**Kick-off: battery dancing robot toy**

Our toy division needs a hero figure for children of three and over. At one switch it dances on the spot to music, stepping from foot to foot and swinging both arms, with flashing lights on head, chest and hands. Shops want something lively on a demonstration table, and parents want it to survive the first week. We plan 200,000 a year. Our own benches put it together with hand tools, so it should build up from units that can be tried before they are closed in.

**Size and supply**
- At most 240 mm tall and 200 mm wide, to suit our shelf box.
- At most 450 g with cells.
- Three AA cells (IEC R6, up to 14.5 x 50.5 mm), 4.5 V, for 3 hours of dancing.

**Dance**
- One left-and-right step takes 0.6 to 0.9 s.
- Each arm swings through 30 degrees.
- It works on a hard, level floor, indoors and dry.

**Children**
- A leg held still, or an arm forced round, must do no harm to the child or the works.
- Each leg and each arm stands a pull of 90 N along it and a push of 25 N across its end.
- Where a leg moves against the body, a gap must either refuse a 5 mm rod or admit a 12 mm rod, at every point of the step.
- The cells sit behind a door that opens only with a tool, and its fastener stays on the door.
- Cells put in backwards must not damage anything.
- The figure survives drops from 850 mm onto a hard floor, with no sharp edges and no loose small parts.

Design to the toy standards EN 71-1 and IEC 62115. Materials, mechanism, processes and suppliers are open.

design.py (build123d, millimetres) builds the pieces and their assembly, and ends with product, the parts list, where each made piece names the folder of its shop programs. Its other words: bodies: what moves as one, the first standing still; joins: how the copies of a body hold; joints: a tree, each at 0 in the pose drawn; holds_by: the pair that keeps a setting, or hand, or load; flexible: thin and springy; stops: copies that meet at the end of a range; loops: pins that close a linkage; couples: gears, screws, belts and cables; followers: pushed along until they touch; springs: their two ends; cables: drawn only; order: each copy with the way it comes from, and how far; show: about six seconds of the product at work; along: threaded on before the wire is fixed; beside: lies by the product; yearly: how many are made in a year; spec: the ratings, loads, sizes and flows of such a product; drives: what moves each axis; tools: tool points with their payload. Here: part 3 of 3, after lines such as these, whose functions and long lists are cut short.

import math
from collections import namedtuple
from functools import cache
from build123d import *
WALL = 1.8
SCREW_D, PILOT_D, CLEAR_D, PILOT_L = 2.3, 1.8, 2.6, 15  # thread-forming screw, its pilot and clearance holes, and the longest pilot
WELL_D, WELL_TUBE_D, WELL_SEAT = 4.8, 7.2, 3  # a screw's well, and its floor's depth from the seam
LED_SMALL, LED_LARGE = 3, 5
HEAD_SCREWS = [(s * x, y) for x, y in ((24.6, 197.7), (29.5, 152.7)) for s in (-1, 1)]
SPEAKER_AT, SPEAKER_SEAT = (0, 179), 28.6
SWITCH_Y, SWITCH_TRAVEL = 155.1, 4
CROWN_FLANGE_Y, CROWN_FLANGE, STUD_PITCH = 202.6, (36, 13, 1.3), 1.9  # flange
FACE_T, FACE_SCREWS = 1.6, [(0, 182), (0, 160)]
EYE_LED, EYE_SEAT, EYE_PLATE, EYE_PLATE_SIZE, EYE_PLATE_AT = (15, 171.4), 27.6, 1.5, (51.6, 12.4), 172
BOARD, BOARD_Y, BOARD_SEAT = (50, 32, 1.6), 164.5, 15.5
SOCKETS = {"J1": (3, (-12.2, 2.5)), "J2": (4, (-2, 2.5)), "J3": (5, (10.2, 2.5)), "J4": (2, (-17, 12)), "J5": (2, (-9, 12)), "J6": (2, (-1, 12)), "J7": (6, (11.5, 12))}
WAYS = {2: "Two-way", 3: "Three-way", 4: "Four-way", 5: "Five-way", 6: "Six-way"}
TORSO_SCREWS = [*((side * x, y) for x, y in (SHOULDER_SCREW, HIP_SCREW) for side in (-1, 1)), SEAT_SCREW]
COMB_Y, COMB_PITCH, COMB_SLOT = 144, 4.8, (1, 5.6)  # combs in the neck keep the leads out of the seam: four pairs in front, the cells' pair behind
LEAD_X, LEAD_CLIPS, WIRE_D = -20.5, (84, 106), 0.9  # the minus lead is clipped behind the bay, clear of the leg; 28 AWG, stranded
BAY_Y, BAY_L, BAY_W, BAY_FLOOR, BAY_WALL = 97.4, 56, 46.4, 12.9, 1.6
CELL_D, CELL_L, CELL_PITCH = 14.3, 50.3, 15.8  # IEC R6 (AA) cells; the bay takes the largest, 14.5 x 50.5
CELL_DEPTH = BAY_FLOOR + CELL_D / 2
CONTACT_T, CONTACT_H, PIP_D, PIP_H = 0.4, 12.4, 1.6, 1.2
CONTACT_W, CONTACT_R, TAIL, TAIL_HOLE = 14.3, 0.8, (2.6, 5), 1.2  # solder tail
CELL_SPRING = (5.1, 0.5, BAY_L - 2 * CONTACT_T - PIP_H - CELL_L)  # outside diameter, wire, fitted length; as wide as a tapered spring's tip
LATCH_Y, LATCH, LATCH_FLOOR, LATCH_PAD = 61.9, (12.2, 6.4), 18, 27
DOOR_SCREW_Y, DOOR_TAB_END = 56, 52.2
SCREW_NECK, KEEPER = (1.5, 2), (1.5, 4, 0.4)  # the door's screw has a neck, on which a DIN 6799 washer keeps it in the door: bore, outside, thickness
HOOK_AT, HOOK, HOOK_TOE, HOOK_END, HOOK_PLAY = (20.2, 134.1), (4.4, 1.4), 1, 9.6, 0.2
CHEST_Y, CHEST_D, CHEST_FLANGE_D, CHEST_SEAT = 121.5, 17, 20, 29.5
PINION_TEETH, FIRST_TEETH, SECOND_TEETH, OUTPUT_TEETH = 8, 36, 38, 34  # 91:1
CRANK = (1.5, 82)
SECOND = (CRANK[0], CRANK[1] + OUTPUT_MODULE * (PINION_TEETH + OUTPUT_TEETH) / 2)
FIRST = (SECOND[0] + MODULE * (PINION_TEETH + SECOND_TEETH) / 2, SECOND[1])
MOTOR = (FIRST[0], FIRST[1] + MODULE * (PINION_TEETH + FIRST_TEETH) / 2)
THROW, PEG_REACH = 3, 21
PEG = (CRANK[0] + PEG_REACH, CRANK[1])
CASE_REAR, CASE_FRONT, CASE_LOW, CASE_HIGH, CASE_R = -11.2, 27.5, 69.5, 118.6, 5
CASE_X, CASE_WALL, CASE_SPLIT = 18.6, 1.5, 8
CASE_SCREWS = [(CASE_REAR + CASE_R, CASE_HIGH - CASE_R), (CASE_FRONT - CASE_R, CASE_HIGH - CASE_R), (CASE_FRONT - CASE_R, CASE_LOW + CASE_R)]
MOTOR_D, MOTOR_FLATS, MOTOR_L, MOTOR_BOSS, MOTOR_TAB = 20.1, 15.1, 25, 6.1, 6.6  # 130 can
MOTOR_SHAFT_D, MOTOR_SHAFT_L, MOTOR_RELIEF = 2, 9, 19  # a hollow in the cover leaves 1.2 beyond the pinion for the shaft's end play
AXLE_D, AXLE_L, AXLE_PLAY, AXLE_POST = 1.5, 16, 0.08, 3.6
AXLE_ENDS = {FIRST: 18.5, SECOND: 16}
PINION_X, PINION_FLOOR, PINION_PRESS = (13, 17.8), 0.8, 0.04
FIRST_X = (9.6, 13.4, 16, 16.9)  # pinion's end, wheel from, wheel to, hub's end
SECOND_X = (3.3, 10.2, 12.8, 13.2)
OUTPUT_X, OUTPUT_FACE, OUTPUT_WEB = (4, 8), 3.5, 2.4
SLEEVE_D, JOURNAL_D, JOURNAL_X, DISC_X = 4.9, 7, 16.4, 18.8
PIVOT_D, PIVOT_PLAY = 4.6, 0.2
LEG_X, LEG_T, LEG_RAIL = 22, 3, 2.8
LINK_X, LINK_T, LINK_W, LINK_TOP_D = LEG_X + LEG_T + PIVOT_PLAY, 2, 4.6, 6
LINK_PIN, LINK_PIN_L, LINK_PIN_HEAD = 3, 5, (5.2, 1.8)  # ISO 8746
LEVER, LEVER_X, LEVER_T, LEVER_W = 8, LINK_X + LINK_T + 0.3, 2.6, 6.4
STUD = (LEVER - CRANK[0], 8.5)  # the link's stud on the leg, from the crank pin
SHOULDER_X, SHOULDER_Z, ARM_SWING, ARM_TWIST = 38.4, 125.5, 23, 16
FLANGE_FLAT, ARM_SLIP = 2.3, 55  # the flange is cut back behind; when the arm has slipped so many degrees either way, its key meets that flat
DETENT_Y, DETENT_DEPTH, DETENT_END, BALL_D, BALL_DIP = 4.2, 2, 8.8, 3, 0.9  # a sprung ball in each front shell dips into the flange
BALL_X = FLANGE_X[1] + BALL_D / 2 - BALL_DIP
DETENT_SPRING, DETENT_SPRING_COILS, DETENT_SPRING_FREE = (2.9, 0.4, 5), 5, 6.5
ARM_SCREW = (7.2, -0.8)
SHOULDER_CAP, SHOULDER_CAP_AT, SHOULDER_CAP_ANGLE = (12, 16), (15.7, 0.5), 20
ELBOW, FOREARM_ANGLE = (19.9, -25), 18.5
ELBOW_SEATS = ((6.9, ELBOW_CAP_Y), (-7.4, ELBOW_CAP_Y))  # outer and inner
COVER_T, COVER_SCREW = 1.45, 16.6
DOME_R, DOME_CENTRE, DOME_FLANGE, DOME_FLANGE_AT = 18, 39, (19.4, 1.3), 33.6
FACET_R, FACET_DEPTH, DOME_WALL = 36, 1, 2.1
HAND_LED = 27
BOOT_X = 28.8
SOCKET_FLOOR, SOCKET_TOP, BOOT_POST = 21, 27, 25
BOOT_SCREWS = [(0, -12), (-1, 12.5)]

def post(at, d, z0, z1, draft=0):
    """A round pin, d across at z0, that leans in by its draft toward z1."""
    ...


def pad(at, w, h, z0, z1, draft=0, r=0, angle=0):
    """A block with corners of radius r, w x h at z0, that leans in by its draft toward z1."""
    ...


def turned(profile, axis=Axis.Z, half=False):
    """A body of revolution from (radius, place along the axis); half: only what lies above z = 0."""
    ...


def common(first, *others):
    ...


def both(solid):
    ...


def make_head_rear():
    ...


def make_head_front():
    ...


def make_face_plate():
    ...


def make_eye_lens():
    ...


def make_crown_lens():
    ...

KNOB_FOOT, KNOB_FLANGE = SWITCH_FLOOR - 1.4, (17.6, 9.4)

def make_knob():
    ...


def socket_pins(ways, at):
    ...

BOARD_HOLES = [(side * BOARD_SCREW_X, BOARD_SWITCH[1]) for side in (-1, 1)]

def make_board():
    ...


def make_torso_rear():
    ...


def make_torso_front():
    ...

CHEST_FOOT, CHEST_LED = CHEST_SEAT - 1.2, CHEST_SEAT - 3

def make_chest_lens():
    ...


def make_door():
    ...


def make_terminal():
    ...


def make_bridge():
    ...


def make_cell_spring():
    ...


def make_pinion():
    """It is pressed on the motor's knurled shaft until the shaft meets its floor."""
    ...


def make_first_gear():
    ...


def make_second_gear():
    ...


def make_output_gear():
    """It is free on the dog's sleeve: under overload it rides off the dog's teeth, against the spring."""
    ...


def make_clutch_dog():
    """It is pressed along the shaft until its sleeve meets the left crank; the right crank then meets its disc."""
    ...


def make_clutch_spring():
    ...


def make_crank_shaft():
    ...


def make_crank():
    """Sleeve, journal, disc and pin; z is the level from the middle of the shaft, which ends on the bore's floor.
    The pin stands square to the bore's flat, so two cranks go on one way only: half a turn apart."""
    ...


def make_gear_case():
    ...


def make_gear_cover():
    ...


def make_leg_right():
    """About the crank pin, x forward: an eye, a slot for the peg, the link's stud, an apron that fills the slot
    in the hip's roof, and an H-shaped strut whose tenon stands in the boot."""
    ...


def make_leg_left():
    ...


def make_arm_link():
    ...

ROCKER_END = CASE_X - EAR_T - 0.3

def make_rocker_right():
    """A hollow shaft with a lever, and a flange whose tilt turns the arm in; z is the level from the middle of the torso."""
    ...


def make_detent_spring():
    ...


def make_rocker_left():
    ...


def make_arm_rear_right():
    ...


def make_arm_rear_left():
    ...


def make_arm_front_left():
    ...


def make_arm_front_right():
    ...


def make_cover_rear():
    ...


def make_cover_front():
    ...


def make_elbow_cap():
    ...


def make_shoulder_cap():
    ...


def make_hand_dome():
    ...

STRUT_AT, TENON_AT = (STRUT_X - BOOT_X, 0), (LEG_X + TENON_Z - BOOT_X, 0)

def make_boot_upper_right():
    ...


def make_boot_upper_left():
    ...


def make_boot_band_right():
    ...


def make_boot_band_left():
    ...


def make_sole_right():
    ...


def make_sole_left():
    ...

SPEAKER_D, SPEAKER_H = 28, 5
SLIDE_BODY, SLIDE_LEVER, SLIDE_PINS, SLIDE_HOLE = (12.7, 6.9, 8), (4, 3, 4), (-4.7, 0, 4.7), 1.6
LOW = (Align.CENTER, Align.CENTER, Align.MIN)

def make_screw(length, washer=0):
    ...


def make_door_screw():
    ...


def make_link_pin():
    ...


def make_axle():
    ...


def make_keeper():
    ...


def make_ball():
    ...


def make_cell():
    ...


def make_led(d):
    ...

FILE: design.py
def make_motor():
    with BuildPart() as motor:
        add(common(post((0, 0), MOTOR_D, 0, 5 - MOTOR_L), pad((0, 0), 30, MOTOR_FLATS, -30, 1)))
        fillet(motor.faces().sort_by(Axis.Z)[-1].edges(), 0.9)
        add(common(post((0, 0), MOTOR_D - 1, 5 - MOTOR_L, -MOTOR_L), pad((0, 0), 30, MOTOR_FLATS - 1, -30, 1)))  # end cap
        add([post((0, 0), MOTOR_BOSS, 0, 1.6), post((0, 0), MOTOR_BOSS, -MOTOR_L, -MOTOR_L - 1.5)])
        add(post((0, 0), MOTOR_SHAFT_D + 0.04, -2.6, 2), mode=Mode.SUBTRACT)
        add(both(pad((MOTOR_TAB, 0), 0.4, 2, -MOTOR_L, -MOTOR_L - 3)))
    return motor.part


def make_motor_shaft():
    with BuildPart() as shaft:
        add(post((0, 0), MOTOR_SHAFT_D, -2.5, MOTOR_SHAFT_L))
        chamfer(shaft.edges().group_by(Axis.Z)[-1], 0.2)
    return shaft.part


def make_speaker_basket():
    r = SPEAKER_D / 2
    with BuildPart() as basket:
        add(turned([(0, -2.6), (11, -2.6), (r - 2.8, -0.6), (r - 2, -0.6), (r - 2, 0), (r, 0), (r, -1.1), (r - 2.3, -1.1), (11.4, -3.1), (6.75, -3.1), (6.75, -SPEAKER_H), (0, -SPEAKER_H)]))
        with PolarLocations(8.9, 6):
            Cylinder(1.1, 20, mode=Mode.SUBTRACT)
        add(pad((0, -8.9), 5, 3.6, -3.1, -3.8))  # terminal board
    return basket.part


def make_speaker_cone():
    r = SPEAKER_D / 2 - 2.02
    with BuildPart() as cone:
        add(turned([(0, -0.9), (4.9, -2), (r - 2.8, -0.6), (r, -0.6), (r, -0.35), (r - 2.8, -0.35), (4.9, -1.75), (0, -0.65)]))
    return cone.part


def make_switch():
    long, wide, high = SLIDE_BODY
    with BuildPart() as body:
        Box(long, wide, high, align=LOW)
        with Locations((0, 0, high)):
            Box(SLIDE_LEVER[0] + SWITCH_TRAVEL + 0.2, SLIDE_LEVER[1] + 0.2, 2, mode=Mode.SUBTRACT)
        with Locations([(x, 0, -1.2) for x in SLIDE_PINS]):
            Box(1.2, 0.4, 4)
    return body.part


def make_switch_lever():
    with BuildPart() as lever:
        with Locations((-SWITCH_TRAVEL / 2, 0, SLIDE_BODY[2] - 0.95)):
            Box(*SLIDE_LEVER[:2], SLIDE_LEVER[2] + 0.95, align=LOW)
    return lever.part


def make_socket(ways):
    """JST PH header, 2 mm pitch."""
    with BuildPart() as socket:
        Box(2 * ways + 1.9, 4.5, 6, align=LOW)
        add(pad((0, 0), 2 * ways + 0.8, 3.4, 1.6, 6), mode=Mode.SUBTRACT)
        add(pad((0, 2), 1.2, 1, 2, 6), mode=Mode.SUBTRACT)  # keyway
        add([pad(at, 0.5, 0.5, 0, -3.4) for at in socket_pins(ways, (0, 0))])
    return socket.part


def make_plug(ways):
    with BuildPart() as plug:
        add(pad((0, 0), 2 * ways + 0.82, 3.42, 1.6, 6))
        add(pad((0, 1.9), 1, 0.6, 2.4, 6))  # key
        add(pad((0, 0), 2 * ways + 1.8, 4.5, 6, 8))
    return plug.part


# ================================================================ assembly
BACK = Plane.XZ.location  # a rear shell's frame
FRONT = Rot(0, 0, 180) * BACK
FLIP = Rot(180, 0, 0)
SIDES = (-1, 1)  # left, right


def across(x, at, turn=0):
    """A place on an axis that runs along x."""
    return Pos(x, *at) * Plane.YZ.location * Rot(0, 0, turn)


def outward(side, x, at, turn=0):
    """The same, with z pointing away from the middle."""
    return across(side * x, at, turn) * (FLIP if side < 0 else Pos())


def meshing(turn, teeth, toward):
    """How far a pinion is turned to mesh with a wheel, from which it lies in the direction toward."""
    return toward + 180 + (180 - (turn - toward) * teeth) / PINION_TEETH


def crank_pin(side):
    return CRANK[0] + side * THROW, CRANK[1]


def stud(side):
    return crank_pin(side)[0] + STUD[0], CRANK[1] + STUD[1]


def link_angle(side):
    return math.degrees(math.atan2(SHOULDER_Z - stud(side)[1], LEVER - stud(side)[0]))


def arm(side):
    return Pos(side * SHOULDER_X, 0, SHOULDER_Z) * Rot(ARM_SWING, 0, 0) * Rot(0, 0, side * ARM_TWIST) * BACK


def detent(side, x):
    return arm(side) * Pos(side * x, DETENT_Y, -DETENT_DEPTH)


def on_arm(side, at, angle):
    return arm(side) * Pos(side * at[0], at[1]) * Rot(0, 0, side * angle)


def forearm(side):
    return on_arm(side, ELBOW, FOREARM_ANGLE)


def foot(side):
    return Pos(side * BOOT_X, crank_pin(side)[0], 0)


def on_board(socket):
    return ON_BOARD * Pos(*SOCKETS[socket][1], BOARD[2])


def bay_end(column, end, inward=0):
    """A place on the upper (1) or lower (-1) end wall of the bay, z facing the cells, y toward the door."""
    return Plane((column * CELL_PITCH, -CELL_DEPTH, BAY_Y + end * (BAY_L / 2 - inward)), x_dir=(end, 0, 0), z_dir=(0, 0, -end)).location


PLUS_ENDS = ((-1, 1), (0, -1), (1, 1))  # column, end: the middle cell is reversed
SECOND_TURN = meshing(0, OUTPUT_TEETH, 90)
FIRST_TURN = meshing(SECOND_TURN, SECOND_TEETH, 0)
PINION_TURN = meshing(FIRST_TURN, FIRST_TEETH, 90)
ON_BOARD = FRONT * Pos(0, BOARD_Y, -BOARD_SEAT)
ON_SWITCH = BACK * Pos(0, SWITCH_Y, BOARD_SEAT)
CROWN = Pos(0, 0, CROWN_FLANGE_Y)
DOOR_FEET = (Vector(LATCH_Y - (LATCH[1] - 0.7) / 2, LATCH_FLOOR + 1), Vector(HOOK_AT[1] - HOOK[1] / 2, HOOK_END))  # height and depth of its foot and its hooks
DOOR_TILT = -math.degrees(math.atan2(*tuple(DOOR_FEET[1] - DOOR_FEET[0])[1::-1]))
DOOR_LAID = Pos(160, -62) * Rot(DOOR_TILT, 0, 0) * Pos(0, *tuple(-DOOR_FEET[0])[:2])
DOOR_TAB = DOOR_LAID * Pos(0, DOOR_SCREW_Y, LATCH_PAD)
LAMPS = {
    "crown": CROWN * Pos(0, 0, -1),
    "eyes": [FRONT * Pos(side * EYE_LED[0], EYE_LED[1], EYE_SEAT - EYE_PLATE - 1) for side in SIDES],
    "chest": FRONT * Pos(0, CHEST_Y, CHEST_LED - 1),
    "hands": [forearm(side) * Pos(0, -HAND_LED) * Rot(90, 0, 0) for side in SIDES],
}

if __name__ == "__main__":
    screw, washer_screw = make_screw(8), make_screw(5, 7)
    cell, cell_spring, terminal, bridge = make_cell(), make_cell_spring(), make_terminal(), make_bridge()

    small_led, large_led, axle, crank, link = make_led(LED_SMALL), make_led(LED_LARGE), make_axle(), make_crank(), make_arm_link()
    cover_rear, cover_front, hand_dome = make_cover_rear(), make_cover_front(), make_hand_dome()
    shoulder_cap, elbow_cap, ball, detent_spring = make_shoulder_cap(), make_elbow_cap(), make_ball(), make_detent_spring()
    link_pin, socket, plug = make_link_pin(), make_socket(2), make_plug(2)
    assembly = Compound(children=[
        BACK * make_torso_rear(),  # Torso rear-1
        FRONT * make_torso_front(),  # Torso front-1
        FRONT * make_chest_lens(),  # Chest lens-1
        *[bay_end(end, end) * terminal for end in SIDES],  # Terminal
        *[bay_end(-end / 2, end) * bridge for end in SIDES],  # Bridge contact
        *[bay_end(column, -end, CONTACT_T) * cell_spring for column, end in PLUS_ENDS],  # Cell spring
        *[bay_end(column, -end, CONTACT_T + CELL_SPRING[2]) * cell for column, end in PLUS_ENDS],  # Cell
        DOOR_LAID * make_door(),  # Battery door-1
        DOOR_TAB * Pos(0, 0, WALL) * make_door_screw(),  # Door screw-1
        DOOR_TAB * Pos(0, 0, 0.1) * Rot(0, 0, 90) * make_keeper(),  # Door washer-1
        BACK * make_head_rear(),  # Head rear-1
        FRONT * make_head_front(),  # Head front-1
        FRONT * make_face_plate(),  # Face plate-1
        FRONT * make_eye_lens(),  # Eye lens-1
        CROWN * make_crown_lens(),  # Crown lens-1
        BACK * Pos(*SPEAKER_AT, SPEAKER_SEAT) * make_speaker_basket(),  # Speaker basket-1
        BACK * Pos(*SPEAKER_AT, SPEAKER_SEAT) * make_speaker_cone(),  # Speaker cone-1
        ON_BOARD * make_board(),  # Board-1
        ON_SWITCH * make_switch(),  # Switch-1
        ON_SWITCH * make_switch_lever(),  # Switch lever-1
        BACK * Pos(-SWITCH_TRAVEL / 2, SWITCH_Y, KNOB_FOOT) * make_knob(),  # Switch knob-1
        *[on_board(name) * socket for name in ("J4", "J5", "J6")],  # Two-way socket
        on_board("J1") * make_socket(3),  # Three-way socket-1
        on_board("J2") * make_socket(4),  # Four-way socket-1
        on_board("J3") * make_socket(5),  # Five-way socket-1
        on_board("J7") * make_socket(6),  # Six-way socket-1
        *[on_board(name) * plug for name in ("J4", "J5", "J6")],  # Two-way plug
        on_board("J1") * make_plug(3),  # Three-way plug-1
        on_board("J2") * make_plug(4),  # Four-way plug-1
        on_board("J3") * make_plug(5),  # Five-way plug-1
        on_board("J7") * make_plug(6),  # Six-way plug-1
        *[place * small_led for place in (*LAMPS["eyes"], LAMPS["crown"])],  # Small LED
        *[place * large_led for place in (*LAMPS["hands"], LAMPS["chest"])],  # Large LED
        across(CASE_SPLIT, (0, 0)) * make_gear_case(),  # Gear case-1
        across(CASE_SPLIT, (0, 0)) * make_gear_cover(),  # Gear cover-1
        across(CASE_SPLIT, MOTOR) * make_motor(),  # Motor-1
        across(CASE_SPLIT, MOTOR) * make_motor_shaft(),  # Motor shaft-1
        across(PINION_X[0], MOTOR, PINION_TURN) * make_pinion(),  # Pinion-1
        *[across(end - AXLE_L, at) * axle for at, end in AXLE_ENDS.items()],  # Gear pin
        across(FIRST_X[0], FIRST, FIRST_TURN) * make_first_gear(),  # First gear-1
        across(SECOND_X[0], SECOND, SECOND_TURN) * make_second_gear(),  # Second gear-1
        across(OUTPUT_X[1], CRANK) * FLIP * make_output_gear(),  # Output gear-1
        across(OUTPUT_X[1], CRANK) * FLIP * make_clutch_dog(),  # Clutch dog-1
        across(-JOURNAL_X, CRANK) * make_clutch_spring(),  # Clutch spring-1
        across(0, CRANK) * make_crank_shaft(),  # Crank shaft-1
        *[outward(side, 0, CRANK, 90 - 90 * side) * crank for side in SIDES],  # Crank
        across(-LEG_X, crank_pin(-1)) * make_leg_left(),  # Left leg-1
        across(LEG_X, crank_pin(1)) * make_leg_right(),  # Right leg-1
        foot(-1) * make_boot_upper_left(),  # Left boot upper-1
        foot(1) * make_boot_upper_right(),  # Right boot upper-1
        foot(-1) * make_boot_band_left(),  # Left boot band-1
        foot(1) * make_boot_band_right(),  # Right boot band-1
        foot(-1) * make_sole_left(),  # Left sole-1
        foot(1) * make_sole_right(),  # Right sole-1
        *[outward(side, LINK_X, stud(side), link_angle(side)) * link for side in SIDES],  # Arm link
        *[outward(side, LINK_X - PIVOT_PLAY, (LEVER, SHOULDER_Z)) * FLIP * link_pin for side in SIDES],  # Link pin
        across(0, (0, SHOULDER_Z), ARM_SWING) * make_rocker_left(),  # Left rocker-1
        across(0, (0, SHOULDER_Z), ARM_SWING) * make_rocker_right(),  # Right rocker-1
        *[detent(side, BALL_X) * ball for side in SIDES],  # Detent ball
        *[detent(side, DETENT_END) * Rot(0, -90 * side, 0) * detent_spring for side in SIDES],  # Detent spring
        arm(-1) * make_arm_rear_left(),  # Left arm rear-1
        arm(1) * make_arm_rear_right(),  # Right arm rear-1
        arm(-1) * Rot(0, 180, 0) * make_arm_front_left(),  # Left arm front-1
        arm(1) * Rot(0, 180, 0) * make_arm_front_right(),  # Right arm front-1
        *[forearm(side) * cover_rear for side in SIDES],  # Forearm rear cover
        *[forearm(side) * Rot(0, 180, 0) * cover_front for side in SIDES],  # Forearm front cover
        *[on_arm(side, SHOULDER_CAP_AT, SHOULDER_CAP_ANGLE) * Rot(0, 90 * side, 0) * Rot(0, 0, 90) * shoulder_cap for side in SIDES],  # Shoulder cap
        *[forearm(side) * Pos(side * x, y) * Rot(0, math.copysign(90, side * x), 0) * elbow_cap for side in SIDES for x, y in ELBOW_SEATS],  # Elbow cap
        *[forearm(side) * Pos(0, -DOME_FLANGE_AT) * Rot(90, 0, 90 - 90 * side) * hand_dome for side in SIDES],  # Hand dome
        *[BACK * Pos(*at, WELL_SEAT) * screw for at in TORSO_SCREWS],  # Torso screw
        *[BACK * Pos(*at, WELL_SEAT) * screw for at in HEAD_SCREWS],  # Head screw
        *[place * Pos(0, 0, WELL_SEAT) * screw for side in SIDES for place in (on_arm(side, ARM_SCREW, 0), forearm(side) * Pos(0, -COVER_SCREW))],  # Arm screw
        *[across(CASE_SPLIT + WELL_SEAT, at) * screw for at in CASE_SCREWS],  # Case screw
        *[foot(side) * Pos(side * x, y, z - WALL) * FLIP * screw for side in SIDES for (x, y), z in ((TENON_AT, SOCKET_FLOOR), *((at, BOOT_POST) for at in BOOT_SCREWS))],  # Boot screw
        *[FRONT * Pos(*at, EYE_SEAT - EYE_PLATE) * FLIP * screw for at in FACE_SCREWS],  # Face screw
        *[ON_BOARD * Pos(*at, BOARD[2]) * screw for at in BOARD_HOLES],  # Board screw
        *[outward(side, x, at) * washer_screw for side in SIDES for x, at in ((LINK_X - 0.1, crank_pin(side)), (LINK_X - 0.1, PEG), (LINK_X + LINK_T + 0.2, stud(side)))],  # Pivot screw
    ])

RED, YELLOW, BLACK, IVORY, CLEAR = "#b81f22 plastic", "#f0a51a plastic", "#1e1e20 plastic", "#e8e4d4 plastic", "#e4edf5 plastic"
MOULDED = {
    ("ABS", RED): ("Torso rear", "Torso front", "Battery door", "Head rear", "Head front", "Left arm rear", "Right arm rear", "Left arm front", "Right arm front", "Left boot band", "Right boot band"),
    ("ABS", YELLOW): ("Face plate", "Forearm rear cover", "Forearm front cover"),
    ("ABS", BLACK): ("Switch knob", "Shoulder cap", "Elbow cap", "Left boot upper", "Right boot upper", "Left sole", "Right sole"),
    ("acetal (POM)", BLACK): ("Left leg", "Right leg"),
    ("ABS", IVORY): ("Gear case", "Gear cover"),
    ("PS", CLEAR): ("Eye lens", "Chest lens"),
    ("PC", CLEAR): ("Crown lens", "Hand dome"),  # these meet the floor when the toy is dropped
    ("acetal (POM)", "white plastic"): ("Pinion", "First gear", "Second gear", "Output gear", "Clutch dog", "Crank", "Arm link", "Left rocker", "Right rocker"),
}
MADE = {
    **MOULDED,
    ("brass C260", "nickel"): ("Terminal", "Bridge contact"),
    ("spring steel", "nickel"): ("Cell spring",),
    ("spring steel", "steel"): ("Clutch spring", "Detent spring"),
    ("steel C45", "steel"): ("Crank shaft",),
    ("FR4", "green"): ("Board",),
}
MOTOR_UNIT = "small brushed DC motor 130, 6 V, 12500 rpm, knurled shaft, clockwise from the shaft end with plus on the marked tab"
SPEAKER_UNIT = "small loudspeaker 28 x 5, 8 ohm, 0.5 W"
SWITCH_UNIT = "slide switch SPDT, 12.7 x 6.9, 4 mm travel, lever 4"
HANDS = {-1: "Left", 1: "Right"}


def copies(name, *numbers):
    return [f"{name}-{k}" for k in numbers]


def own(name, side, each=1):
    """One side's copies of a piece that both sides share."""
    return copies(name, *range(1 + each * (side > 0), 1 + each * (1 + (side > 0))))


def put(names, way=None, travel=0):
    return {"put": [names] if isinstance(names, str) else names, **({"from": list(way), "travel": travel} if way else {})}


def heading(place, way=(0, 0, 1)):
    """Where a direction of a frame points in the product."""
    return [round(v, 4) for v in (place * Pos(*way)).position - place.position]


def leg_body(side):
    return [f"{HANDS[side]} {piece}-1" for piece in ("leg", "boot upper", "boot band", "sole")] + own("Boot screw", side, 3) + own("Pivot screw", side, 3)[2:]


def arm_body(side):
    shared = [own(piece, side, each) for piece, each in (("Forearm rear cover", 1), ("Forearm front cover", 1), ("Shoulder cap", 1), ("Elbow cap", 2), ("Hand dome", 1), ("Large LED", 1), ("Arm screw", 2), ("Detent spring", 1))]
    return [f"{HANDS[side]} {piece}-1" for piece in ("arm rear", "arm front")] + sum(shared, [])


def hinge(name, on, x, at, **more):
    return {"name": name, "type": "hinge", "on": on, "moves": name, "at": [x, *at], "axis": [1, 0, 0], **more}


def leg_steps(side):
    name, screws = HANDS[side], own("Boot screw", side, 3)
    return [put(f"{name} sole-1"), put(f"{name} boot band-1", UP, 30), put(f"{name} boot upper-1", UP, 40), put(screws[1:], DOWN, 35), put(f"{name} leg-1", UP, 35), put(screws[0], DOWN, 35)]


def arm_steps(side):
    """All is laid into the front shell, the spring slack in its trough; the rear shell's wedge loads it as the arm is shut.
    The lamp comes with its leads and plug, and the leads are laid into the rocker's slit."""
    name, back, ahead = HANDS[side], heading(arm(side)), heading(arm(side), (0, 0, -1))
    ball = {"put": own("Detent ball", side), "path": [heading(arm(side), (side, 0, 0)), heading(arm(side), (0, 0, 45))]}
    loose = [*own("Detent spring", side), *own("Shoulder cap", side), *own("Elbow cap", side, 2), own("Large LED", side) + own("Hand dome", side)]
    return [put(f"{name} arm front-1"), put(f"{name} rocker-1", back, 45), ball, *(put(copy, back, 45) for copy in loose), put(f"{name} arm rear-1", back, 30),
            put(own("Forearm front cover", side), ahead, 30), put(own("Forearm rear cover", side), back, 30), put(own("Arm screw", side, 2), back, 30)]


def hanging_steps(side):
    """The rocker's end goes into the gearbox's ear, and a headed pin then ties its lever to the link."""
    name, out, screws = HANDS[side].lower(), (side, 0, 0), own("Pivot screw", side, 3)
    return [put(f"@{name} leg", out, 40), put(screws[:2], out, 15), put(own("Arm link", side), out, 15), put(screws[2], out, 15), put(f"@{name} arm", out, 30),
            {"put": own("Link pin", side), "path": [[-side * LINK_PIN_L, 0, 0], [0, 30, 0]]}]


def spot(place, *at):
    return (place * Pos(*at)).position


def on_detent(side, x):
    return [round(v, 2) for v in detent(side, x).position]


def lead(colour, socket, pin, leaves, way, moving=(), body=None):
    """A wire that leaves its terminal in a direction, passes points on a moving body and on the frame, and ends in a pin of a plug."""
    plug = spot(ON_BOARD, *socket_pins(*SOCKETS[socket])[pin], BOARD[2] + 8)
    points = [Vector(p) for p in (*moving, *way, plug)]
    runs = [(b - a).normalized() for a, b in zip(points, points[1:])]
    ways = [Vector(leaves), *((a + b).normalized() for a, b in zip(runs, runs[1:])), Vector(BEHIND)]
    rounded = lambda vector: [round(v, 2) for v in vector]
    return {"d": WIRE_D, "finish": f"{colour} plastic", "through": [[body if k < len(moving) else "frame", rounded(p), rounded(w)] for k, (p, w) in enumerate(zip(points, ways))]}


def neck_way(socket, pin, slot, pole, ahead=1):
    """Up through a slot of the neck's front (1) or rear (-1) comb, and on to below a pin of a plug."""
    x, _, z = spot(ON_BOARD, *socket_pins(*SOCKETS[socket])[pin], 0)
    y = ahead * (COMB_SLOT[1] - (pole + 0.6) * (WIRE_D + 0.1))
    return [*((slot * COMB_PITCH, y, COMB_Y + rise) for rise in (-7, -2, 2, 6)), ((slot * COMB_PITCH + 3 * x) / 4, max(y, pole), z - 7)]


def battery_leads():
    tail = lambda end: spot(bay_end(end, end), 0, BAY_FLOOR - CELL_DEPTH - TAIL[1] + TAIL[0] / 2, CONTACT_T / 2)
    low, high = LEAD_CLIPS
    behind_ear = [(LEAD_X, BAY_WALL + WIRE_D - BAY_FLOOR, z) for z in (low - 8, low, high, high + 9)] + [(-12, -9, 125)]
    return [lead("red", "J1", 0, LEFT, [tail(1), (8, -7, 128), *neck_way("J1", 0, 0, 0, -1)]), lead("black", "J1", -1, LEFT, [tail(-1), *behind_ear, *neck_way("J1", -1, 0, 1, -1)])]


def motor_leads():
    """The red lead goes to the marked tab, so that the crank's top runs to the rear; run the other way, the toy rocks itself over."""
    tabs = [(CASE_SPLIT - MOTOR_L - 2.6, MOTOR[0] + side * MOTOR_TAB, MOTOR[1] + 1) for side in SIDES]
    before_ear = lambda pole: [(-20, 9.5 + 1.5 * pole, CASE_HIGH - 1), (-15, 9.5 + 1.5 * pole, CASE_HIGH + 4)]
    return [lead(colour, "J2", -pole, UP, [tab, *before_ear(pole), *neck_way("J2", -pole, -0.5, 1 - pole)]) for pole, (colour, tab) in enumerate(zip(("red", "black"), tabs))]


def speaker_leads():
    round_board = lambda k: [(-8, -19.5, 166 + k), (-22, -19, 165 + k), (-28, -12, 165 + k), (-19, 0, 166 + k)]
    return [lead("white", "J3", -pole, AHEAD, [spot(BACK * Pos(*SPEAKER_AT, SPEAKER_SEAT), -k * 1.5, -8.9, -3.8), *round_board(k)]) for pole, k in enumerate(SIDES)]


def lamp_leads():
    """Each lamp has a yellow lead to its resistor and a blue one to the lamps' transistor. Each hand and the chest have a plug of their own.
    The face's leads lie in a loop, so that it can rest beside the open head while they are plugged in."""
    leads = []
    for pole, (colour, k) in enumerate(zip(("yellow", "blue"), SIDES)):
        leg = lambda lamp: (heading(lamp, DOWN), spot(lamp, 1.25 * k, 0, -4))
        for socket, side, lamp in zip(("J6", "J4"), SIDES, LAMPS["hands"]):
            leaves, start = leg(lamp)
            in_forearm = [spot(forearm(side), 6 * k, -COVER_SCREW, 0), spot(forearm(side), 1.5 * k, -6, 0.6 * k), spot(forearm(side), 0, 2, 0.6 * k)]
            in_shoulder = [spot(arm(side), side * x, y, 0.6 * k) for x, y in ((7.5, -11), (4.6, -7), (3.2, -2.2), (1, 0))]
            in_rocker = [(side * x, -0.6 * k, SHOULDER_Z) for x in (SHOULDER_X - 3.5, ROCKER_END - 1)]
            way = [*in_rocker, (side * 9.5, 1.5 - 0.6 * k, SHOULDER_Z + 2), *neck_way(socket, pole, 1.5 * side, pole)]
            leads.append(lead(colour, socket, pole, leaves, way, [start, *in_forearm, *in_shoulder], f"{HANDS[side].lower()} detent"))
        leaves, start = leg(LAMPS["chest"])
        leads.append(lead(colour, "J5", pole, leaves, [start, (1 - k, 10, CHEST_Y + 4), *neck_way("J5", pole, 0.5, pole)]))
        for pin, lamp in zip(range(pole, 6, 2), (LAMPS["eyes"][0], LAMPS["crown"], LAMPS["eyes"][1])):
            leaves, start = leg(lamp)
            leads.append(lead(colour, "J7", pin, leaves, [start, *((x, y + pin, z) for x, y, z in FACE_LOOP)]))
    return leads


UP, DOWN, AHEAD, BEHIND, RIGHT, LEFT = (0, 0, 1), (0, 0, -1), (0, 1, 0), (0, -1, 0), (1, 0, 0), (-1, 0, 0)
PLUGS = [(WAYS[2], k) for k in (1, 2, 3)] + [(WAYS[ways], 1) for ways in (3, 4, 5, 6)]
FACE_LOOP = ((-6, 7, 185), (-16, 7, 191), (-26, 5, 187), (-24, 1, 179))
RATIO = FIRST_TEETH * SECOND_TEETH * OUTPUT_TEETH / PINION_TEETH ** 3
CRANK_TORQUE = round(0.0007 * RATIO * 0.9 ** 3, 3)  # N m: at 4.5 V the motor gives 0.7 mN m at 7500 rpm, and each stage passes on 90%

product = {
    "name": "Dancing hero robot toy",
    "yearly": 200000,
    "pieces": {
        **{name: {"folder": name.lower().replace(" ", "_"), "material": material, "finish": finish} for (material, finish), names in MADE.items() for name in names},
        **{name: {"bought": "TAPPING 2.3x8"} for name in ("Torso screw", "Head screw", "Arm screw", "Case screw", "Boot screw", "Face screw", "Board screw")},
        "Door screw": {"bought": "captive thread-forming screw 2.3 x 8, pan head, neck 1.5 x 2", "material": "steel", "finish": "zinc steel", "grams": 0.38,
                       "threads": [{"male": True, "d": SCREW_D, "pitch": -1, "from": [0, 0, -SCREW_NECK[1]], "to": [0, 0, -8]}]},
        "Door washer": {"bought": "DIN6799 1.5"},
        "Link pin": {"bought": "grooved pin 3 x 5, round head, steel, ISO 8746", "material": "mild steel", "finish": "zinc steel", "grams": 0.45},
        "Detent ball": {"bought": "BALL 3"},
        "Pivot screw": {"bought": "blunt thread-forming screw 2.3 x 5 with 7 mm washer head", "material": "steel", "finish": "zinc steel", "grams": 0.35,
                        "threads": [{"male": True, "d": SCREW_D, "pitch": -1, "from": [0, 0, 0], "to": [0, 0, -5]}]},
        "Gear pin": {"bought": "ISO2338 1.5x16"},
        "Cell": {"bought": "CELL AA", "finish": "#f2c200 paint"},
        "Small LED": {"bought": "LED 3"},
        "Large LED": {"bought": "LED 5"},
        "Motor": {"bought": MOTOR_UNIT, "material": "steel", "finish": "zinc steel", "grams": 16.6},
        "Motor shaft": {"bought": MOTOR_UNIT, "material": "steel", "finish": "steel", "grams": 0.27},
        "Speaker basket": {"bought": SPEAKER_UNIT, "material": "zinc steel", "finish": "zinc steel", "grams": 5.3},
        "Speaker cone": {"bought": SPEAKER_UNIT, "material": "polyester film", "finish": "black", "grams": 0.16, "flexible": True},
        "Switch": {"bought": SWITCH_UNIT, "material": "zinc steel", "finish": "zinc steel", "grams": 1.54},
        "Switch lever": {"bought": SWITCH_UNIT, "material": "pom", "finish": "black plastic", "grams": 0.3},
        **{f"{name} {kind}": {"bought": f"JST PH {kind}, {ways} ways, 2 A", "material": "PA6", "finish": "white plastic", "grams": ways / 20} for ways, name in WAYS.items() for kind in ("socket", "plug")},
    },
    # Nothing holds the torso: it rides on the boots, and rises 3.6 and nods 8 degrees twice a turn
    "bodies": {
        "frame": ["Torso rear-1"],
        "motor": ["Motor shaft-1", "Pinion-1"],
        "first gear": ["First gear-1"],
        "second gear": ["Second gear-1"],
        "crank": ["Crank shaft-1", "Crank-1", "Crank-2", "Output gear-1", "Clutch dog-1", "Clutch spring-1", *copies("Pivot screw", 1, 4)],
        **{f"{name.lower()} leg": leg_body(side) for side, name in HANDS.items()},
        **{f"{name.lower()} link": own("Arm link", side) for side, name in HANDS.items()},
        **{f"{name.lower()} shoulder": [f"{name} rocker-1", *own("Link pin", side)] for side, name in HANDS.items()},
        **{f"{name.lower()} detent": arm_body(side) for side, name in HANDS.items()},
        **{f"{name.lower()} ball": own("Detent ball", side) for side, name in HANDS.items()},
        "switch": ["Switch lever-1", "Switch knob-1"],
    },
    "joins": [
        ["Pinion-1", "Motor shaft-1", "press"],
        *[[copy, "Crank shaft-1", "press"] for copy in ("Crank-1", "Crank-2", "Clutch dog-1")],
        *[[*own("Link pin", side), f"{name} rocker-1", "press"] for side, name in HANDS.items()],
        ["Door washer-1", "Door screw-1", "snap"],
        ["Door screw-1", "Battery door-1", "rests"],  # its head lies on the tab, and the washer under the tab keeps it there
        *[[copy, "Torso rear-1", "snap"] for copy in copies("Terminal", 1, 2) + copies("Bridge contact", 1, 2)],
        *[[f"Cell spring-{k}", plate, "solder"] for k, plate in enumerate(("Terminal-1", "Bridge contact-2", "Bridge contact-1"), 1)],
        # Each cell is clamped between a spring and a pip with 5 N, and the shut door keeps it down
        *[[f"Cell-{k}", under, "rests"] for k, under in enumerate(("Cell spring-1", "Bridge contact-1", "Cell spring-3"), 1)],
        ["Chest lens-1", "Torso front-1", "glue"],
        ["Speaker basket-1", "Head rear-1", "glue"],
        ["Large LED-3", "Chest lens-1", "glue"],
        *[[f"Small LED-{k}", lens, "glue"] for k, lens in enumerate(("Eye lens-1", "Eye lens-1", "Crown lens-1"), 1)],
        ["Switch-1", "Board-1", "solder"],
        *[[f"{name} socket-{k}", "Board-1", "solder"] for name, k in PLUGS],
        *[[f"{name} plug-{k}", f"{name} socket-{k}", "press"] for name, k in PLUGS],  # a friction lock, which a hand pulls apart
    ],
    "joints": [
        hinge("crank", "frame", 0, CRANK),
        hinge("second gear", "frame", SECOND_X[1], SECOND),
        hinge("first gear", "frame", FIRST_X[1], FIRST),
        hinge("motor", "frame", CASE_SPLIT, MOTOR),
        *[hinge(f"{name.lower()} leg", "crank", side * (LEG_X + LEG_T / 2), crank_pin(side)) for side, name in HANDS.items()],
        *[hinge(f"{name.lower()} link", f"{name.lower()} leg", side * (LINK_X + LINK_T / 2), stud(side)) for side, name in HANDS.items()],
        *[hinge(f"{name.lower()} shoulder", "frame", side * LEVER_X, (0, SHOULDER_Z)) for side, name in HANDS.items()],
        # An arm that is forced slips round on its rocker at 0.04 N m, and clicks back in at the same place.
        # The key in its rear shell meets the rocker's flange either way, wherever the crank stands, so its lamp's wires can't be wound up.
        *[{"name": f"{name.lower()} detent", "type": "hinge", "on": f"{name.lower()} shoulder", "moves": f"{name.lower()} detent", "at": [side * SHOULDER_X, 0, SHOULDER_Z],
           "axis": heading(arm(side), RIGHT), "range": [-ARM_SLIP, ARM_SLIP], "holds_by": [*own("Detent ball", side), f"{name} rocker-1"]} for side, name in HANDS.items()],
        *[{"name": f"{name.lower()} ball", "type": "slide", "on": f"{name.lower()} detent", "moves": f"{name.lower()} ball", "at": on_detent(side, BALL_X),
           "axis": heading(arm(side), (side, 0, 0)), "range": [0, BALL_DIP]} for side, name in HANDS.items()],
        {"name": "switch", "type": "slide", "on": "frame", "moves": "switch", "at": [0, -BOARD_SEAT - SLIDE_BODY[2], SWITCH_Y], "axis": [1, 0, 0], "range": [0, SWITCH_TRAVEL]},
    ],
    "stops": [
        *[{"joint": "switch", "at": at, "between": ["Switch lever-1", "Switch-1"]} for at in (0, SWITCH_TRAVEL)],
        *[{"joint": f"{name.lower()} detent", "at": way * ARM_SLIP, "between": [f"{name} arm rear-1", f"{name} rocker-1"]} for name in HANDS.values() for way in SIDES],
    ],
    "followers": [{"joint": f"{name.lower()} ball", "between": [*own("Detent ball", side), f"{name} rocker-1"], "toward": -1} for side, name in HANDS.items()],
    "springs": [{"copy": own("Detent spring", side)[0], "from": [f"{name.lower()} detent", on_detent(side, DETENT_END)], "to": [f"{name.lower()} ball", on_detent(side, DETENT_END - DETENT_SPRING[2])]}
                for side, name in HANDS.items()],
    "loops": [
        *[{"type": "slot", "between": [f"{name.lower()} leg", "frame"], "at": [side * (LEG_X + LEG_T / 2), *PEG], "axis": [1, 0, 0], "along": [0, 1, 0]} for side, name in HANDS.items()],
        *[{"between": [f"{name.lower()} link", f"{name.lower()} shoulder"], "at": [side * (LEVER_X + LEVER_T / 2), LEVER, SHOULDER_Z], "axis": [1, 0, 0]} for side, name in HANDS.items()],
    ],
    "couples": [
        {"follows": "second gear", "drive": "crank", "ratio": -OUTPUT_TEETH / PINION_TEETH, "between": ["Second gear-1", "Output gear-1"]},
        {"follows": "first gear", "drive": "second gear", "ratio": -SECOND_TEETH / PINION_TEETH, "between": ["First gear-1", "Second gear-1"]},
        {"follows": "motor", "drive": "first gear", "ratio": -FIRST_TEETH / PINION_TEETH, "between": ["Pinion-1", "First gear-1"]},
    ],
    # Dancing on a hard floor takes about 0.04 N m. The peak is where the greased clutch slips (0.1 if it runs dry);
    # the stalled motor would give 0.19 on fresh cells and 0.15 on cells of 1.2 V.
    "drives": [{"joint": "crank", "by": ["Motor-1", "Motor shaft-1"], "rated": CRANK_TORQUE, "peak": 0.07, "speed": 500}],
    # One rail: three AA cells give 4.5 V, 0.45 A when dancing, on the red and black leads to J1. The slide switch, which is
    # also the stop, a resettable 0.75 A fuse and Q4, which blocks reversed cells, lie in the plus line. The sound chip drives three transistors:
    # Q1 the motor (J2: 0.3 A, 1.2 A stalled, behind a resettable 0.35 A fuse that trips by 0.7 A), Q2 the speaker (J3),
    # and Q3 the six lamps of 10 mA (J4 and J6: hands; J5: chest; J7: eyes and crown).
    "cables": [*battery_leads(), *motor_leads(), *speaker_leads(), *lamp_leads()],
    # The hands are lamps, and carry nothing.
    "tools": [{"on": f"Hand dome-{k}", "at": [round(v, 1) for v in spot(forearm(side), 0, -DOME_CENTRE - DOME_R + FACET_DEPTH, 0)], "payload_kg": 0} for k, side in enumerate(SIDES, 1)],
    "beside": ["Battery door-1", "Door screw-1", "Door washer-1"],
    "order": [
        *[{"group": f"{name.lower()} leg", "steps": leg_steps(side)} for side, name in HANDS.items()],
        *[{"group": f"{name.lower()} arm", "steps": arm_steps(side)} for side, name in HANDS.items()],
        {"group": "motor", "steps": [put(["Motor-1", "Motor shaft-1"]), put("Pinion-1", RIGHT, 10)]},
        {"group": "clutch", "steps": [put("Clutch dog-1"), put("Output gear-1", LEFT, 30)]},
        # The shaft is pressed to the floor of the left crank, which stands in its bearing; the dog is pressed up to that crank, and the right crank up to the dog.
        # Gears, clutch and bearings get silicone grease.
        {"group": "works", "steps": [
            put("Gear case-1"), put("Crank-1", LEFT, 20), put("Crank shaft-1", RIGHT, 40), put("Clutch spring-1", RIGHT, 45), put("@clutch", RIGHT, 40),
            put(copies("Gear pin", 1, 2), RIGHT, 25), put("@motor", RIGHT, 40), put("Second gear-1", RIGHT, 20), put("First gear-1", RIGHT, 20),
            put("Gear cover-1", RIGHT, 20), put(copies("Case screw", 1, 2, 3), RIGHT, 25), put("Crank-2", RIGHT, 20), *hanging_steps(-1), *hanging_steps(1)]},
        {"group": "chest lamp", "steps": [put("Chest lens-1"), put("Large LED-3", BEHIND, 15)]},
        {"group": "minus terminal", "steps": [put("Terminal-1"), put("Cell spring-1", UP, 6)]},
        {"group": "upper bridge", "steps": [put("Bridge contact-2"), put("Cell spring-2", DOWN, 6)]},
        {"group": "lower bridge", "steps": [put("Bridge contact-1"), put("Cell spring-3", UP, 6)]},
        {"group": "back", "steps": [put("Torso rear-1"), put("Terminal-2", BEHIND, 30), *(put(f"@{name}", BEHIND, 30) for name in ("minus terminal", "upper bridge", "lower bridge"))]},
        {"group": "board", "steps": [put("Board-1"), put(["Switch-1", "Switch lever-1"], BEHIND, 10), put([f"{name} socket-{k}" for name, k in PLUGS], AHEAD, 10)]},
        {"group": "back of head", "steps": [put("Head rear-1"), put(["Speaker basket-1", "Speaker cone-1"], AHEAD, 35), put("Switch knob-1", AHEAD, 35), put("@board", AHEAD, 40), put(copies("Board screw", 1, 2), AHEAD, 30)]},
        {"group": "crown lamp", "steps": [put("Crown lens-1"), put("Small LED-3", DOWN, 10)]},
        {"group": "face", "steps": [put("Head front-1"), put("Face plate-1", AHEAD, 20), put("Eye lens-1", BEHIND, 45), put(copies("Face screw", 1, 2), BEHIND, 40), put(copies("Small LED", 1, 2), BEHIND, 40), put("@crown lamp", BEHIND, 20)]},
        {"group": "door", "steps": [put("Battery door-1"), put("Door screw-1", heading(DOOR_TAB), 12), put("Door washer-1", heading(DOOR_TAB, BEHIND), 8)]},
        put("Torso front-1"), put("@chest lamp", BEHIND, 45), put("@works", BEHIND, 130), put("@back", BEHIND, 50), put(copies("Torso screw", 1, 2, 3, 4, 5), BEHIND, 45),
        put("@back of head", BEHIND, 40), put([f"{name} plug-{k}" for name, k in PLUGS], AHEAD, 20), put("@face", AHEAD, 40), put(copies("Head screw", 1, 2, 3, 4), BEHIND, 45),
        put(copies("Cell", 1, 2, 3), BEHIND, 30), put("@door", UP, 30),
    ],
    "show": [{"move": {"switch": SWITCH_TRAVEL}, "seconds": 0.5}, {"light": True, "seconds": 0.5}, {"move": {"crank": 2520}, "seconds": 5, "steady": True}],
    # The mass is an estimate: 235 g for the figure and 70 g for its cells.
    "spec": {"grams": 305, "volts": 4.5, "size": [None, None, 210], "run_hours": 3,
             "work": [{"drive": "crank", "by": "motor", "out": f"{name.lower()} shoulder", "travel": 30, "newtons": 8, "rated": 1000 * CRANK_TORQUE} for name in HANDS.values()],
             # The toy standard's pull along each limb, and a child's push across it.
             "loads": [{"on": copy, "newtons": newtons, "way": list(way)} for copy, along in (("Right sole-1", DOWN), ("Hand dome-2", heading(forearm(1), BEHIND)))
                       for newtons, way in ((90, along), (25, RIGHT))]},
}
